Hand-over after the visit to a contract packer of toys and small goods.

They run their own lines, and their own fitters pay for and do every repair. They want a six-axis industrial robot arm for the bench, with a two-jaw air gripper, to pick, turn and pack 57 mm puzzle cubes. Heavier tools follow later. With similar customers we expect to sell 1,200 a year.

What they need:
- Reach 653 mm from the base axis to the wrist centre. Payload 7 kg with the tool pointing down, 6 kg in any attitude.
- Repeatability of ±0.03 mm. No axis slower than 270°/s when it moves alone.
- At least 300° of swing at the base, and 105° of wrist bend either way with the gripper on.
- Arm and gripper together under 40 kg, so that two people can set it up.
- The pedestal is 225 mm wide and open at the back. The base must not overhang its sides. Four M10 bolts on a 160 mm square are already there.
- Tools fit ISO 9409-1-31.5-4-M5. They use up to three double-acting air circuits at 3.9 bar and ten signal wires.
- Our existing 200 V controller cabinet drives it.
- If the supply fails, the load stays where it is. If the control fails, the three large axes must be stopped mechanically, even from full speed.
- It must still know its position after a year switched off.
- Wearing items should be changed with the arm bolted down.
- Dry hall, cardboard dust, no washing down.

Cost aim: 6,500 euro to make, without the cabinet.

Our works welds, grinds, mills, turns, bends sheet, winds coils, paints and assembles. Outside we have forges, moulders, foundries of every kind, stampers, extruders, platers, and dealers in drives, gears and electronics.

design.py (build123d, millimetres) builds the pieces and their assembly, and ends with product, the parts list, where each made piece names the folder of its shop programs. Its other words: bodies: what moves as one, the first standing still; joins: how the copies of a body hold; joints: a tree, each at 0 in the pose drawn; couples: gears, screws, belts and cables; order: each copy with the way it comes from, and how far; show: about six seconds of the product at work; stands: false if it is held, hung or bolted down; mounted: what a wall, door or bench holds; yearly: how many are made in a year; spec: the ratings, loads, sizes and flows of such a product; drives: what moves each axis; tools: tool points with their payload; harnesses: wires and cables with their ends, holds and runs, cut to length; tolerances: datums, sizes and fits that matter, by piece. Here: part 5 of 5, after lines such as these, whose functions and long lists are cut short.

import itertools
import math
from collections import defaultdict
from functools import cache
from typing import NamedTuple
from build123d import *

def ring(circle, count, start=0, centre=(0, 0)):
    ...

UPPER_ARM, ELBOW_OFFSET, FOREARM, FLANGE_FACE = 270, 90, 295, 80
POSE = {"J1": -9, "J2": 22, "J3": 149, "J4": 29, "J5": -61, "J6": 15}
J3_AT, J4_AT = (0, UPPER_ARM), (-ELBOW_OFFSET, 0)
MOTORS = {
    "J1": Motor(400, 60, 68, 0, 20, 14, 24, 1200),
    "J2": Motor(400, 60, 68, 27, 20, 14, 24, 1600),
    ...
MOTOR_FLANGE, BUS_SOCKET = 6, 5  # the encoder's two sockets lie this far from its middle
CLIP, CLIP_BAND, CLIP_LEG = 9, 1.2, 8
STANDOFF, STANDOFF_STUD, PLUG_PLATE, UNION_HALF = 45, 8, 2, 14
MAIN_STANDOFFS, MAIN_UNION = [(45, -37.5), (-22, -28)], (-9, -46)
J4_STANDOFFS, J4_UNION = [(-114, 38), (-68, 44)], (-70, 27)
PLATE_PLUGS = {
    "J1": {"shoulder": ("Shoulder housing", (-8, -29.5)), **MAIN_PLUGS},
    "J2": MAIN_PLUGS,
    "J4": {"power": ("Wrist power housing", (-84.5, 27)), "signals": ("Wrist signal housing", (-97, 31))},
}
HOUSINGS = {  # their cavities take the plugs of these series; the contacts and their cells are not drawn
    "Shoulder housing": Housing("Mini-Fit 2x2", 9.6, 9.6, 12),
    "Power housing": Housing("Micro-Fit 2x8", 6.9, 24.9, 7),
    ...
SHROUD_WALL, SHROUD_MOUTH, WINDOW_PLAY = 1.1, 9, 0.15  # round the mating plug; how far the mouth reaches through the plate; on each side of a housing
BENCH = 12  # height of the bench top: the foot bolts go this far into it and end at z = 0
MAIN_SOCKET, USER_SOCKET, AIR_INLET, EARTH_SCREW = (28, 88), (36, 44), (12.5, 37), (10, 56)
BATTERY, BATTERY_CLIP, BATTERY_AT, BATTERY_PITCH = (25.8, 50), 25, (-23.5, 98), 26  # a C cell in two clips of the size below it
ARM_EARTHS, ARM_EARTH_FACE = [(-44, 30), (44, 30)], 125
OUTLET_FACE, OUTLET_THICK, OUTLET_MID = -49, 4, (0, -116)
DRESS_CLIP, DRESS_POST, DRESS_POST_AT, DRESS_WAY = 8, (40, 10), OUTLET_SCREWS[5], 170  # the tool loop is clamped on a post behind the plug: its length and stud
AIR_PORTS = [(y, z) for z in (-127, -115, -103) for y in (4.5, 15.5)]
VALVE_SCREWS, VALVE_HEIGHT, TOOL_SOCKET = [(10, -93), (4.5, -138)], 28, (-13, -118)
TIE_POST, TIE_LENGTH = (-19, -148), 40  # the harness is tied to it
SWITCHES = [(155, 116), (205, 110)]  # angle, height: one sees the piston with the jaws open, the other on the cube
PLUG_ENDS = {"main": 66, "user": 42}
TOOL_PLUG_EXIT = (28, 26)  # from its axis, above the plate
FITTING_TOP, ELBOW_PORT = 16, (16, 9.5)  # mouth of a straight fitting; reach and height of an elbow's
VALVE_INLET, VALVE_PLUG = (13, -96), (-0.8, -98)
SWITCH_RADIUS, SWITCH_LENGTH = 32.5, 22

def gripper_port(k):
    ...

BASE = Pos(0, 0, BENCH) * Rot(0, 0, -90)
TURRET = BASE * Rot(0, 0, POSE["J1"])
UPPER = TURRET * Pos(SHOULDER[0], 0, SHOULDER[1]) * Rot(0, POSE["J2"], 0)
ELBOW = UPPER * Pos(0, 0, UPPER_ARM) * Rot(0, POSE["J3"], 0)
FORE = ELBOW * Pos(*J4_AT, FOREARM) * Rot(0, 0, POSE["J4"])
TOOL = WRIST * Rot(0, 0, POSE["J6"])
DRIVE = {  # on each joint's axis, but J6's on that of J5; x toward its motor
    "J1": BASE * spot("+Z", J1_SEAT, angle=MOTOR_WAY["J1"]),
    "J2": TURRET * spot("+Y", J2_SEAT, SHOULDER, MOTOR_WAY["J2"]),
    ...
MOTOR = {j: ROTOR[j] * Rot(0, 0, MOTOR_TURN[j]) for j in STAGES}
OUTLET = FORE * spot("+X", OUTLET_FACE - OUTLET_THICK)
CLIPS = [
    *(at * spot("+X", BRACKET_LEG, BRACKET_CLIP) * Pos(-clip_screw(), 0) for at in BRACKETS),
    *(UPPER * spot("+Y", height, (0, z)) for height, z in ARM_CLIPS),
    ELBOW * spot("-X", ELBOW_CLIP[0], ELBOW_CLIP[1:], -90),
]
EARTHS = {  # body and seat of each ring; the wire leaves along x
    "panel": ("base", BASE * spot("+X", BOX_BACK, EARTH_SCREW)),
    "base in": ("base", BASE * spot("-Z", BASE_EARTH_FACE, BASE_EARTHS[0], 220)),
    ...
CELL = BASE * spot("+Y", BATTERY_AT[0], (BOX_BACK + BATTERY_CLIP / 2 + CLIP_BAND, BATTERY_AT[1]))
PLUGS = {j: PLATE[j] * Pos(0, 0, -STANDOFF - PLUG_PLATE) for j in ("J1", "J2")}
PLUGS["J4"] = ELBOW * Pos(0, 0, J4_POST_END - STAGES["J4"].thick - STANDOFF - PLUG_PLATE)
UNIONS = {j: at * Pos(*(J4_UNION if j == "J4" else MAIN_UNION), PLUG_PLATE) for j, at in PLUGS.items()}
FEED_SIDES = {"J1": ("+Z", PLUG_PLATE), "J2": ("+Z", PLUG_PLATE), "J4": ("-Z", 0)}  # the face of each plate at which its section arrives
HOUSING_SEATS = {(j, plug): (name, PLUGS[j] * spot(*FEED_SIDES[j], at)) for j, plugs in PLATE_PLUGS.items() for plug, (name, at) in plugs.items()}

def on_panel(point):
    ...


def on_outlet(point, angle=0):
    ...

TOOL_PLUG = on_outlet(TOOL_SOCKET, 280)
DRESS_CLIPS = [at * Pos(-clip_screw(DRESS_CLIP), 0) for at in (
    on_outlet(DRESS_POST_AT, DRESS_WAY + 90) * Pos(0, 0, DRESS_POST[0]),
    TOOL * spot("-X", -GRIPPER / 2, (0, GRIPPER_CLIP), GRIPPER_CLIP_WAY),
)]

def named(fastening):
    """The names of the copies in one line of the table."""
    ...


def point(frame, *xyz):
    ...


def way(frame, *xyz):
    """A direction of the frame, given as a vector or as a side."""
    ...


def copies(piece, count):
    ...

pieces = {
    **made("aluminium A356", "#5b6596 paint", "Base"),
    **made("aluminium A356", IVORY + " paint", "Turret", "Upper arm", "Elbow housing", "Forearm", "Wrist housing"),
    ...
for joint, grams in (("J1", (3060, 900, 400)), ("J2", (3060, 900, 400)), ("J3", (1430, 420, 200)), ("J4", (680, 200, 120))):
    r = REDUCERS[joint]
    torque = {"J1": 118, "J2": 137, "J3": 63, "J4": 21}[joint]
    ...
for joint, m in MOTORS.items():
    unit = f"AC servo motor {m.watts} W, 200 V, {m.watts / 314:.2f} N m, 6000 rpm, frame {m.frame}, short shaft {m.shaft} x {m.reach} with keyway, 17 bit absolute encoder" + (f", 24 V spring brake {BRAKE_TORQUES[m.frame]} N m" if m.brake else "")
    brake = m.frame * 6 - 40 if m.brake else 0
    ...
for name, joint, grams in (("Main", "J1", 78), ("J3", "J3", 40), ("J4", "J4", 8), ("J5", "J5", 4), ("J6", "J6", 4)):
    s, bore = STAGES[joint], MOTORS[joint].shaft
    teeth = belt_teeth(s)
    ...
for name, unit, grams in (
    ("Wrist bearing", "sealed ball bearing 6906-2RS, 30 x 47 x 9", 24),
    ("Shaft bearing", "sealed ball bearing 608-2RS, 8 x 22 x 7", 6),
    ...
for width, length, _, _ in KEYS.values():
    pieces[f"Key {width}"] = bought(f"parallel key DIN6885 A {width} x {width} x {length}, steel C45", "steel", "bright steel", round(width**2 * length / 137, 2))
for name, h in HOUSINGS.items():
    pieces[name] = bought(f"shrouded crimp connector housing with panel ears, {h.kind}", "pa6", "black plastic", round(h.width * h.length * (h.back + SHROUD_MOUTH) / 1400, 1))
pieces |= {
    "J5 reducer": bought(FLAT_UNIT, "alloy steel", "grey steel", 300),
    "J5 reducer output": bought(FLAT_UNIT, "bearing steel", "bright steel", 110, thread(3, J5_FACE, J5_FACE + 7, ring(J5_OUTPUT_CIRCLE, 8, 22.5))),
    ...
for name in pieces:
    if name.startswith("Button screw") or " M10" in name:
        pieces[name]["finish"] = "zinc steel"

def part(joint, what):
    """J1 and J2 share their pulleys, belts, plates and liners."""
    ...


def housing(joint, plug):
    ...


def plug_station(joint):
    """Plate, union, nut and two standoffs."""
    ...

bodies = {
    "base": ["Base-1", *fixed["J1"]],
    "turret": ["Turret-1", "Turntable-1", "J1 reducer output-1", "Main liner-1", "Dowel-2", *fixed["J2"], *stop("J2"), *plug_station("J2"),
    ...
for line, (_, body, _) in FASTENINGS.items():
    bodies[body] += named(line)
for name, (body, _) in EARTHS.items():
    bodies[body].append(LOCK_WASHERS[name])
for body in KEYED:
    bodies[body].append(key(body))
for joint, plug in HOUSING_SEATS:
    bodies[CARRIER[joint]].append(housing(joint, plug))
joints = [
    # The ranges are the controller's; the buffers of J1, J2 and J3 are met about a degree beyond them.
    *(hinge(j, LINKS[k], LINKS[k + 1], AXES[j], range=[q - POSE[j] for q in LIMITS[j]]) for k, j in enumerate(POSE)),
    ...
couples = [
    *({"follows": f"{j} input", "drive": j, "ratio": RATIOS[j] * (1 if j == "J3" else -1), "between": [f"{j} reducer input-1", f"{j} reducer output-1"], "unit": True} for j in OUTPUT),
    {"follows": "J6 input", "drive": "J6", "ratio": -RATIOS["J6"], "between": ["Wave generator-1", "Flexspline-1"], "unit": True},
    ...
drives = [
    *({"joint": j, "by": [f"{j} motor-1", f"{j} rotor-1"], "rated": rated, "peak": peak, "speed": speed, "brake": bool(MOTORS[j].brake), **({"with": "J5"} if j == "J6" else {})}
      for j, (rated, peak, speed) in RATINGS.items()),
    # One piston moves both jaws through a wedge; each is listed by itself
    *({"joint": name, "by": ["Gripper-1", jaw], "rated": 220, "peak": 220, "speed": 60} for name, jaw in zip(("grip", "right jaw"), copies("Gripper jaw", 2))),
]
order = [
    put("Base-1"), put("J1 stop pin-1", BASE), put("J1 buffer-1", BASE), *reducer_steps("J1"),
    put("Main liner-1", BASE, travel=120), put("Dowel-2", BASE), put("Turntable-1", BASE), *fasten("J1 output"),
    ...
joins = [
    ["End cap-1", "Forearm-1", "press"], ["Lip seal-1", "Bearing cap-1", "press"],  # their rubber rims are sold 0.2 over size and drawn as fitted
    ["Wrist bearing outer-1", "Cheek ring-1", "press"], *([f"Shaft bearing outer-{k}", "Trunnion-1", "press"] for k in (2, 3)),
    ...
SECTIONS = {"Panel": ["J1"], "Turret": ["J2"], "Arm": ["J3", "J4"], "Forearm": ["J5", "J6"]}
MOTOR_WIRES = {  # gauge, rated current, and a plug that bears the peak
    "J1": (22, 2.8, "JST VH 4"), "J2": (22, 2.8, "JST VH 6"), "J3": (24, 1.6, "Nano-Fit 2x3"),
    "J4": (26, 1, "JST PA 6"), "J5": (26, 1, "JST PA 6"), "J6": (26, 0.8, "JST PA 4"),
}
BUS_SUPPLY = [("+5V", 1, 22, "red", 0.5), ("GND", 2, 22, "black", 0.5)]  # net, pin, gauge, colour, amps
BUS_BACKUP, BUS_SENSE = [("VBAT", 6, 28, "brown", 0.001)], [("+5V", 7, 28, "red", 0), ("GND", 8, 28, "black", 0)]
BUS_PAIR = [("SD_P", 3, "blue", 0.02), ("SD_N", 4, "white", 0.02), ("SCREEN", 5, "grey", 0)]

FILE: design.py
VALVE_LINES = ["VALVE_24V", *(f"VALVE_{k}{side}" for k in (1, 2, 3) for side in "AB")]
USER_LINES = [f"USER_{k + 1}" for k in range(10)]
# Main socket, every cup sleeved: bus and brakes in the middle (1 to 19), then a ring with nothing but earth (20 to 37), then the motors
BRAKE_PINS, EARTH_PINS, MOTOR_PINS = itertools.count(9), itertools.count(20), itertools.count(38)
wires, cables, plug_pins = defaultdict(list), defaultdict(list), defaultdict(lambda: itertools.count(1))


def wire(gauge, colour):
    """Every wire in the arm, for signals too, is insulated for the motors' voltage."""
    return f"AWG{gauge} {colour} torsion PTFE 600 V"


def connect(net, start, plug, section, stop, kind, amps):
    """A line from the connector plate to a section, through the next free pin of one plug at each plate on its way."""
    passed = list(PLUGS)[: list(SECTIONS).index(section)]
    pins = [start, *(f"{j} {plug}.{next(plug_pins[j, plug])}" for j in passed), stop]
    for name, a, b in zip(SECTIONS, pins, pins[1:]):
        wires[name].append([net, a, b, kind, amps])


def connect_bus(section, start, stop, more):
    wires[section] += [[net, f"{start}.{pin}", f"{stop}.{pin}", wire(gauge, colour), amps] for net, pin, gauge, colour, amps in BUS_SUPPLY + more]
    cores = [[net, str(pin), str(pin), colour, amps] for net, pin, colour, amps in BUS_PAIR]
    cables[section].append({"kind": "3x0.08 screened twisted pair with drain, PTFE 600 V robot cable", "d": 2, "from": start, "to": stop, "cores": cores})


def hose(start, stop):
    return {"kind": "blue PU hose 4x2.5", "d": 4, "from": start, "to": stop}


connect_bus("Panel", "main", "board in", BUS_SENSE)
bus_from = "board out"
for section, axes in SECTIONS.items():
    for j in axes:
        (gauge, amps, _), plug = MOTOR_WIRES[j], "shoulder" if j == "J2" else "power"
        for k, (net, colour) in enumerate([(f"{j}_U", "red"), (f"{j}_V", "white"), (f"{j}_W", "black"), ("PE", "green-yellow")]):
            connect(net, f"main.{next(MOTOR_PINS)}", plug, section, f"{j} motor.{k + 1}", wire(gauge, colour), amps * (net != "PE"))
        for k, (net, colour) in enumerate([(f"{j}_BRAKE", "yellow"), ("BRAKE_0V", "grey")] if MOTORS[j].brake else []):
            connect(net, f"main.{next(BRAKE_PINS)}", "signals", section, f"{j} motor.{k + 5}", wire(gauge, colour), 0.3)
        connect_bus(section, bus_from, f"{j} bus in", BUS_BACKUP)
        bus_from = f"{j} bus out"
for k, net in enumerate(USER_LINES):
    connect(net, f"user.{k + 1}", "signals", "Forearm", f"tool.{k + 1}", wire(28, "violet"), 0.2)
for k, net in enumerate(VALVE_LINES):
    connect(net, f"user.{k + 11}", "signals", "Forearm", f"valves.{k + 1}", wire(28, "orange"), 0.05)
for section, start, finish in (("Panel", f"main.{next(EARTH_PINS)}", "panel"), ("Panel", f"main.{next(EARTH_PINS)}", "base in"), ("Turret", "base out.1", "turret in"),
                               ("Arm", "turret out.1", "arm in"), ("Arm", "arm out.1", "elbow in"), ("Forearm", "elbow out.1", "forearm")):
    wires[section].append(["PE", start, f"{finish}.1", wire(18, "green-yellow"), 0])
air_ends = ["air", *(f"{j} air" for j in PLUGS), "valve air"]
for section, start, finish in zip(SECTIONS, air_ends, air_ends[1:]):
    cables[section].append(hose(start, finish))


def end(copy, by, frame, at, out, **more):
    return {"on": copy, "by": by, "at": point(frame, *at), "out": way(frame, out), **more}


def solder_cups(copy, frame, z, pitch, *counts):
    places = [p for k, number in enumerate(counts) for p in ring(2 * k * pitch, number)]
    return end(copy, "solder", frame, (0, 0, z), "-Z", pins={str(k + 1): point(frame, *p, z) for k, p in enumerate(places)})


def motor_ends(j, *names):
    m = MOTORS[j]
    bus = -m.stack - m.brake - 6
    sockets = {"motor": ("motor", MOTOR_WIRES[j][2], 0, 8 - m.stack), "bus in": ("encoder", "DF11 2x3", BUS_SOCKET, bus), "bus out": ("encoder", "DF11 2x3", -BUS_SOCKET, bus)}
    return {f"{j} {name}": end(f"{j} {copy}-1", by, MOTOR[j], (x, m.frame / 2 + 1.5, z), "+Y", row=way(MOTOR[j], "+X"), keyed=f"label {j} {name}")
            for name, (copy, by, x, z) in sockets.items() if name in names}


def earth_ends(*names):
    return {name: end(named(f"{name} earth")[0], "ring M4", EARTHS[name][1], (0, 0, 0), "+X", row=way(EARTHS[name][1], "+Z")) for name in names}


def plate_ends(j, side, other, **more):
    """One side of a plug plate. The arriving section ends in the housings that are snapped into it; the next one's plugs go into their mouths."""
    ends = {}
    for plug in PLATE_PLUGS[j]:
        name, seat = HOUSING_SEATS[j, plug]
        h, pair = HOUSINGS[name], {"row": way(PLUGS[j], "+Y"), "mates": f"{other}.{j} {plug}"}
        if side == FEED_SIDES[j][0]:
            ends[f"{j} {plug}"] = end(part(j, "plug plate"), h.kind, seat, (0, 0, h.back), "+Z", drawn=housing(j, plug), **pair, **more)
        else:
            ends[f"{j} {plug}"] = end(housing(j, plug), h.kind, seat, (0, 0, -SHROUD_MOUTH), "-Z", **pair)
    return ends | {f"{j} air": end(plug_station(j)[1], "fitting", UNIONS[j], (0, 0, int(side[0] + "1") * UNION_HALF), side)}


def hold(frame, at, along, **how):
    return {**how, "at": point(frame, *at), "along": way(frame, *([along] if isinstance(along, str) else along))}


def clips(*numbers):
    return {f"clip {k}": hold(CLIPS[k - 1], (0, 0, CLIP / 2 + CLIP_BAND), "+Y", by=f"Harness clip-{k}") for k in numbers}


def lead(frame, *places):
    return [point(frame, *p) for p in places]


def braid(*via):
    return {"via": list(via), "cover": "braid"}


def feed_holds(j):
    """Where a section arrives at the plug plate of J1 or J2."""
    x, y = MAIN_STANDOFFS[0]
    return {f"{j} tie": hold(DRIVE[j], (x, y - 9, -76.5), (-1, 0, 0.4), tie=plug_station(j)[3]), f"{j} feed": hold(DRIVE[j], (x - 14, y - 8, -72), (-1, 0.1, 0.1))}


def feed_runs(j):
    return [[f"{j} tie", 15, f"{j} feed", 32, f"{j} power"], [f"{j} feed", 44, f"{j} signals"], [f"{j} feed", 52, f"{j} air"],
            [f"{j} feed", 92, *lead(DRIVE[j], (16, -26, -74), (10, -8, -92), (10, -2, -110)), f"{j} motor"]]


def tail_holds(j):
    """Where the next section leaves that plate for the clip on the joint's axis."""
    return {f"{j} tail": hold(DRIVE[j], (-10, -14, -140), (0.3, -1, 0)), **clips(int(j[1]))}


def tail_runs(j):
    return [[f"{j} power", 58, f"{j} tail", 40, f"clip {j[1]}"], [f"{j} signals", 52, f"{j} tail"], [f"{j} air", 46, f"{j} tail"]]


def harness(name, after, ends, holds, runs):
    return {"name": name, "after": after, "ends": ends, "holds": holds, "runs": runs, "wires": wires[name], "cables": cables[name]}


battery_harness = {
    "name": "Battery lead",
    "after": "Battery-1",
    "ends": {"cell": end("Battery-1", "lead", CELL, (BATTERY[0] / 2, 0, 3 - BATTERY[1] / 2), "+X"), "board": {"board": "Battery board-1", "ref": "J3"}},
    "runs": [["cell", 70, "board"]],
    "wires": [["CELL", "cell.1", "board.1", "AWG26 red", 0.001], ["GND", "cell.2", "board.2", "AWG26 black", 0.001]],
}
bench_ends = {  # made before the connector plate goes on
    "main": solder_cups("Main socket-1", on_panel(MAIN_SOCKET), -8, 3.6, 1, 6, 12, 18, 24),
    "user": solder_cups("User socket-1", on_panel(USER_SOCKET), -8, 3.4, 1, 6, 12),
    "air": end("Air inlet-1", "fitting", on_panel(AIR_INLET), (0, 0, -12), "-Z"),
    **earth_ends("panel"),
}
board_ends = {"board in": {"board": "Battery board-1", "ref": "J1"}, "board out": {"board": "Battery board-1", "ref": "J2"}}
panel_harness = harness(
    "Panel", "@panel",
    {name: at | {"after": named("panel earth")[0]} for name, at in bench_ends.items()} | board_ends
    | motor_ends("J1", "motor", "bus in") | earth_ends("base in") | plate_ends("J1", "+Z", "Turret"),
    {"panel fork": hold(BASE, (-82, 43, 73), (1, 0.2, 0.15)), **feed_holds("J1")},
    [
        ["main", 57, "panel fork"],
        ["user", 66, "panel fork"],
        ["air", 78, *lead(BASE, (-104, 22, 46), (-97, 37, 66)), "panel fork"],
        ["panel", 68, *lead(BASE, (-116, 30, 62)), "panel fork"],
        # The service loop lies folded beside the motor, and lets the battery plate come 80 mm out
        ["board in", 148, *lead(BASE, (-102, -24, 53), (-98, -37, 62), (-97, -27, 76), (-99, 0, 75), (-101, 28, 70)), "panel fork"],
        ["board out", 149, *lead(BASE, (-101, -24, 44), (-95, -37, 55), (-94, -26, 70), (-96, 0, 70), (-98, 28, 67)), "panel fork"],
        braid("panel fork", 40, "J1 tie"),
        *feed_runs("J1"),
        ["J1 feed", 54, "J1 shoulder"],
        ["J1 feed", 112, *lead(DRIVE["J1"], (14, -26, -72), (4, -4, -92), (6, 4, -122)), "J1 bus in"],
        ["J1 feed", 105, *lead(BASE, (-16, 62, 76), (-8, 62, 36), (0, 60, 16)), "base in"],
    ],
)
turret_harness = harness(
    "Turret", named("turret out earth")[0],
    plate_ends("J1", "-Z", "Panel") | motor_ends("J1", "bus out") | earth_ends("base out", "turret in") | motor_ends("J2", "motor", "bus in") | plate_ends("J2", "+Z", "Arm"),
    tail_holds("J1") | feed_holds("J2"),
    [
        *tail_runs("J1"),
        ["J1 shoulder", 34, "J1 tail"],
        ["J1 bus out", 42, *lead(DRIVE["J1"], (4, -1, -138)), "J1 tail"],
        ["base out", 58, *lead(BASE, (20, 38, 13)), "J1 tail"],
        ["clip 1", 400, *lead(BASE, (4, -2, 105), (0, 0, 195)), *lead(TURRET, (-12, 6, 228), (-40, 8, 244), (-58, -14, 246), (-40, -36, 247), (-5, -28, 250), (30, 0, 257)), "J2 tie"],
        *feed_runs("J2"),
        ["J2 feed", 138, *lead(DRIVE["J2"], (14, -26, -72), (4, -4, -92), (6, 4, -146)), "J2 bus in"],
        ["J2 feed", 140, *lead(DRIVE["J2"], (20, -26, -76), (20, 4, -92), (12, 30, -118)), "turret in"],
    ],
)
arm_harness = harness(
    "Arm", named("arm out earth")[0],
    plate_ends("J2", "-Z", "Turret") | motor_ends("J2", "bus out") | earth_ends("turret out", "arm in", "arm out", "elbow in")
    | motor_ends("J3", "motor", "bus in", "bus out") | motor_ends("J4", "motor", "bus in") | plate_ends("J4", "-Z", "Forearm", fitted_in_place=True),
    {
        **tail_holds("J2"), **clips(3, 4, 5),
        "arm fork": hold(UPPER, (0, 130, 84), "+Z"),
        "elbow fork": hold(ELBOW, (-62, 4, -46), (-0.2, 1, 0)),
        "J3 fork": hold(ELBOW, (-36, 6, -8), (0.5, -1, 0.2)),
        "J4 fork": hold(ELBOW, (-106, -27, -61), (-1, -0.1, 0)),
    },
    [
        *tail_runs("J2"),
        ["J2 bus out", 50, *lead(DRIVE["J2"], (2, 0, -154)), "J2 tail"],
        ["turret out", 62, *lead(DRIVE["J2"], (-20, 18, -140)), "J2 tail"],
        ["clip 2", 236, *lead(UPPER, (0, 28, 0), (0, 105, -8), (0, 134, -3), (0, 138, 22)), "clip 3", 30, "arm fork"],
        *(["arm fork", 68, *lead(UPPER, (x / 2, 136, 62)), name] for name, (x, _) in zip(("arm in", "arm out"), ARM_EARTHS)),
        braid("arm fork", 147, "clip 4"),
        ["clip 4", 285, *lead(UPPER, (0, 121, 260), (0, 102, UPPER_ARM), (0, 65, UPPER_ARM)),
         *lead(ELBOW, (0, 30, -3), (2, -16, -8), (-9, -39, -15), (-34, -44, -22), (-54, -32, -33)), "clip 5", 13, "elbow fork"],
        ["elbow fork", 62, *lead(ELBOW, (-60, 20, -32), (-48, 18, -14)), "J3 fork", 28, "J3 motor"],
        ["J3 fork", 72, *lead(ELBOW, (-28, -14, -8), (-23, -36, -6)), "J3 bus in"],
        ["J3 fork", 70, *lead(ELBOW, (-32, -30, -8)), "J3 bus out"],
        ["elbow fork", 98, *lead(ELBOW, (-66, 13, -55), (-68, 0, -64), (-74, -16, -62), (-90, -25, -61)), "J4 fork", 38, *lead(ELBOW, (-118, -28, -48)), "J4 bus in"],
        ["J4 fork", 88, *lead(ELBOW, (-122, -34, -36), (-120, -35, -8)), "J4 motor"],
        ["elbow fork", 52, *lead(ELBOW, (-68, 20, -45), (-63, 26, -51)), "elbow in"],
        ["elbow fork", 46, "J4 air"],
        ["elbow fork", 58, "J4 power"],
        ["elbow fork", 68, "J4 signals"],
    ],
)
forearm_harness = harness(
    "Forearm", named("forearm earth")[0],
    plate_ends("J4", "+Z", "Arm") | motor_ends("J4", "bus out") | earth_ends("elbow out", "forearm") | motor_ends("J5", "motor", "bus in", "bus out") | motor_ends("J6", "motor", "bus in") | {
        "tool": end("Tool socket-1", "DF11 2x5", on_outlet(TOOL_SOCKET), (0, 0, -OUTLET_THICK - 4), "-Z", row=way(FORE, "+Z")),
        "valves": end("Valve manifold-1", "JST GH 7", OUTLET, (*VALVE_PLUG, OUTLET_THICK + 18), "-X", row=way(OUTLET, "+Y")),
        "valve air": end("Valve manifold-1", "fitting", OUTLET, (VALVE_INLET[0], VALVE_INLET[1] + 4, OUTLET_THICK + VALVE_HEIGHT + 3), "+Y"),
    },
    {
        "J4 tail": hold(ELBOW, (-101, 28, 35), (-1, 0.1, -0.2)),
        "J4 tie": hold(ELBOW, (J4_STANDOFFS[0][0] - 5, J4_STANDOFFS[0][1] - 7.5, 16), (-0.2, 0, -1), tie=plug_station("J4")[3]),
        "wrist tie": hold(FORE, (TIE_POST[0] + 8.5, -5, TIE_POST[1]), (-0.2, -0.3, 1), tie="Tie post-1"),
        "wrist fork": hold(FORE, (-14, -14, -122), (0, -0.2, 1)),
    },
    [
        ["J4 power", 38, "J4 tail", 28, "J4 tie"],
        ["J4 signals", 36, "J4 tail"],
        ["J4 air", 42, "J4 tail"],
        ["J4 bus out", 135, *lead(ELBOW, (-116, -22, -22), (-114, -8, 10), (-106, 8, 32)), "J4 tail"],
        ["elbow out", 112, *lead(ELBOW, (-62, 42, -28), (-59, 38, -4), (-61, 36, 14), (-76, 35, 32)), "J4 tail"],
        ["J4 tie", 380, *lead(ELBOW, (-123, 25, -20), (-122, 16, -66), (-114, 10, -84), (-99, 3, -89), (-85, -3, -80), (-82, -4, -62), (*J4_AT, 0), (*J4_AT, 48), (*J4_AT, 120)), "wrist tie", 28, "wrist fork"],
        ["wrist fork", 50, *lead(FORE, (-13, -10, -108), (-14, -3, -120)), "J5 motor"],
        ["wrist tie", 60, *lead(FORE, (-17, -16, -133), (-22, -31, -131), (-17, -41, -135)), "J5 bus in"],
        ["wrist fork", 72, *lead(FORE, (-17, -19, -107), (-25, -31, -107), (-26, -40, -118)), "J5 bus out"],
        ["wrist fork", 45, *lead(FORE, (-14, -10, -94)), "J6 motor"],
        ["wrist fork", 60, *lead(FORE, (-14, -13, -100), (-14, 0, -86)), "J6 bus in"],
        ["wrist fork", 110, *lead(FORE, (-12, -24, -98), (-6, -28, -118), (-20, -22, -132), (-32, -14, -121)), "tool"],
        ["wrist fork", 95, *lead(FORE, (-18, -22, -92), (-26, -26, -76), (-32, -22, -92)), "valves"],
        ["wrist fork", 95, *lead(FORE, (-22, -15, -84), (-23, -1, -70), (-19, 12, -80)), "valve air"],
        ["wrist fork", 95, *lead(FORE, (-19, -19, -111), (-25, -26, -124), (-27, -38, -134), (-23, -46, -144), (-14, -45, -156)), "forearm"],
    ],
)
tool_harness = {
    "name": "Tool",
    "ends": {
        "plug": end("Tool socket-1", "M17 10", TOOL_PLUG, (TOOL_PLUG_EXIT[0], 0, TOOL_PLUG_EXIT[1]), "+X", drawn="Tool plug-1"),
        **{f"valve {k + 1}": end(f"Air fitting-{k + 1}", "fitting", on_outlet(AIR_PORTS[k]), (0, 0, FITTING_TOP), "+Z") for k in range(2)},
        **{f"port {k + 1}": end(f"Air elbow-{k + 1}", "fitting", TOOL * gripper_port(k), (ELBOW_PORT[0], 0, ELBOW_PORT[1]), "+X") for k in range(2)},
        **{f"switch {k + 1}": end(f"Jaw switch-{k + 1}", "lead", TOOL * Rot(0, 0, a), (SWITCH_RADIUS + 2, 0, z + 2), "+X") for k, (a, z) in enumerate(SWITCHES)},
    },
    "holds": {
        "fork": hold(DRESS_CLIPS[0], (0, -14, DRESS_CLIP / 2 + CLIP_BAND), "+Y"),
        **{name: hold(at, (0, 0, DRESS_CLIP / 2 + CLIP_BAND), "+Y", by=clip) for name, at, clip in zip(("top", "low"), DRESS_CLIPS, copies("Loop clip", 2))},
    },
    "runs": [
        ["plug", 120, *lead(FORE, (-82, -2, -170), (-92, 18, -170), (-98, 18, -140)), "fork", 14, "top"],
        ["valve 1", 36, "fork"],
        ["valve 2", 45, "fork"],
        {"via": ["top", 515, *lead(FORE, (-88, -80, -116), (-66, -150, -85), (-56, -195, -25), (-84, -175, 26), (-116, -110, 34)), *lead(TOOL, (-46, -34, 153), (-41, -11, 130)), "low"], "cover": "blue ties"},
        ["low", 132, *lead(TOOL, (-32, 26, 112), (-6, 40, 118), (22, 42, 116), (46, 26, 110)), "port 1"],
        ["low", 114, *lead(TOOL, (-32, 26, 116), (-6, 40, 124), (22, 46, 128)), "port 2"],
        ["low", 80, *lead(TOOL, (-42, 26, 104), (-56, 34, 110), (-50, 24, 118)), "switch 1"],
        ["low", 100, *lead(TOOL, (-42, 20, 106), (-56, 18, 110), (-58, -10, 112), (-48, -22, 112)), "switch 2"],
    ],
    "cables": [
        *(hose(f"valve {k}", f"port {k}") for k in (1, 2)),
        *({"kind": "2x0.14 grey robot cable", "d": 2.6, "from": "plug", "to": f"switch {k}",
           "cores": [[USER_LINES[2 * k - 2], str(2 * k - 1), "1", "brown", 0.02], [USER_LINES[2 * k - 1], str(2 * k), "2", "blue", 0.02]]} for k in (1, 2)),
    ],
}


def supply(name, start, drop, length, cable):
    """A cable or hose from the connector plate down through the table, to the controller or the air supply."""
    # The cables are bought ready made, with a core for each pin; the cores are not listed
    table = {"by": "open", "at": point(BASE, *drop, -BENCH), "out": way(BASE, "+Z")}
    return {"name": name, "ends": {"robot": start, "table": table}, "runs": [["robot", length, "table"]], "cables": [cable | {"from": "robot", "to": "table"}]}


harnesses = [
    battery_harness,
    panel_harness,
    turret_harness,
    arm_harness,
    forearm_harness,
    tool_harness,
    supply("Robot cable", end("Main socket-1", "M40 61", on_panel(MAIN_SOCKET), (0, 0, PLUG_ENDS["main"]), "+Z", drawn="Main plug-1"), (-292, MAIN_SOCKET[0]), 152, {"kind": "black motor and encoder cable", "d": 18, "amps": 2.8}),
    supply("User cable", end("User socket-1", "M23 19", on_panel(USER_SOCKET), (0, 0, PLUG_ENDS["user"]), "+Z", drawn="User plug-1"), (-252, USER_SOCKET[0]), 107, {"kind": "grey signal cable", "d": 7, "amps": 0.2}),
    supply("Air supply", end("Air inlet-1", "fitting", on_panel(AIR_INLET), (0, 0, 14), "+Z"), (-252, AIR_INLET[0]), 130, {"kind": "black PU hose 6x4", "d": 6}),
]

product = {
    "name": "Six-axis industrial robot arm, 7 kg, with air gripper",
    "yearly": 1200,
    "pieces": pieces,
    "bodies": bodies,
    "joins": joins,
    "joints": joints,
    "couples": couples,
    "drives": drives,
    "tools": [{"on": "Tool flange-1", "at": point(TOOL, 0, 0, FLANGE_FACE), "payload_kg": 7}],
    # The fine class keeps the flange bearing's seats within the range of its shims
    "tolerances": {name: {"general": "ISO 2768-fH"} for name in ("Collar", "Bearing cap", "Clamp ring", "Tool flange")},
    "order": order,
    "harnesses": harnesses,
    "stands": False,
    "mounted": ["Base-1", *named("foot")],  # the bolts go into the bench
    "show": [
        {"move": {"J1": 9, "J2": 8, "J3": -29, "J4": -29, "J5": 91, "J6": -15}, "seconds": 1.2},
        {"move": {"J6": 75}, "seconds": 0.5},
        {"move": {"J2": 26.1, "J3": -24, "J5": 67.9}, "seconds": 0.7},
        {"move": {"grip": 4, "right jaw": 4}, "seconds": 0.3},
        {"move": {"grip": 0, "right jaw": 0}, "seconds": 0.3},
        {"move": {"J2": 8, "J3": -55, "J5": 117}, "seconds": 0.7},
        {"move": {"J1": 70, "J2": -25, "J3": -45, "J4": 70, "J5": -10, "J6": -120}, "seconds": 1.4},
        {"move": dict.fromkeys(POSE, 0), "seconds": 1.4},
    ],
    "spec": {
        "grams": 35900,
        "mates": [["Tool flange-1", "PCD 31.5"], ["Base-1", "holes 160"]],
        "flows": [{"of": "air", "bar": 3.9, "in": point(on_outlet(p), 0, 0, -OUTLET_THICK - 5), "out": point(on_outlet(p), 0, 0, FITTING_TOP - 1), "bore": 2} for p in AIR_PORTS[:2]],
    },
}
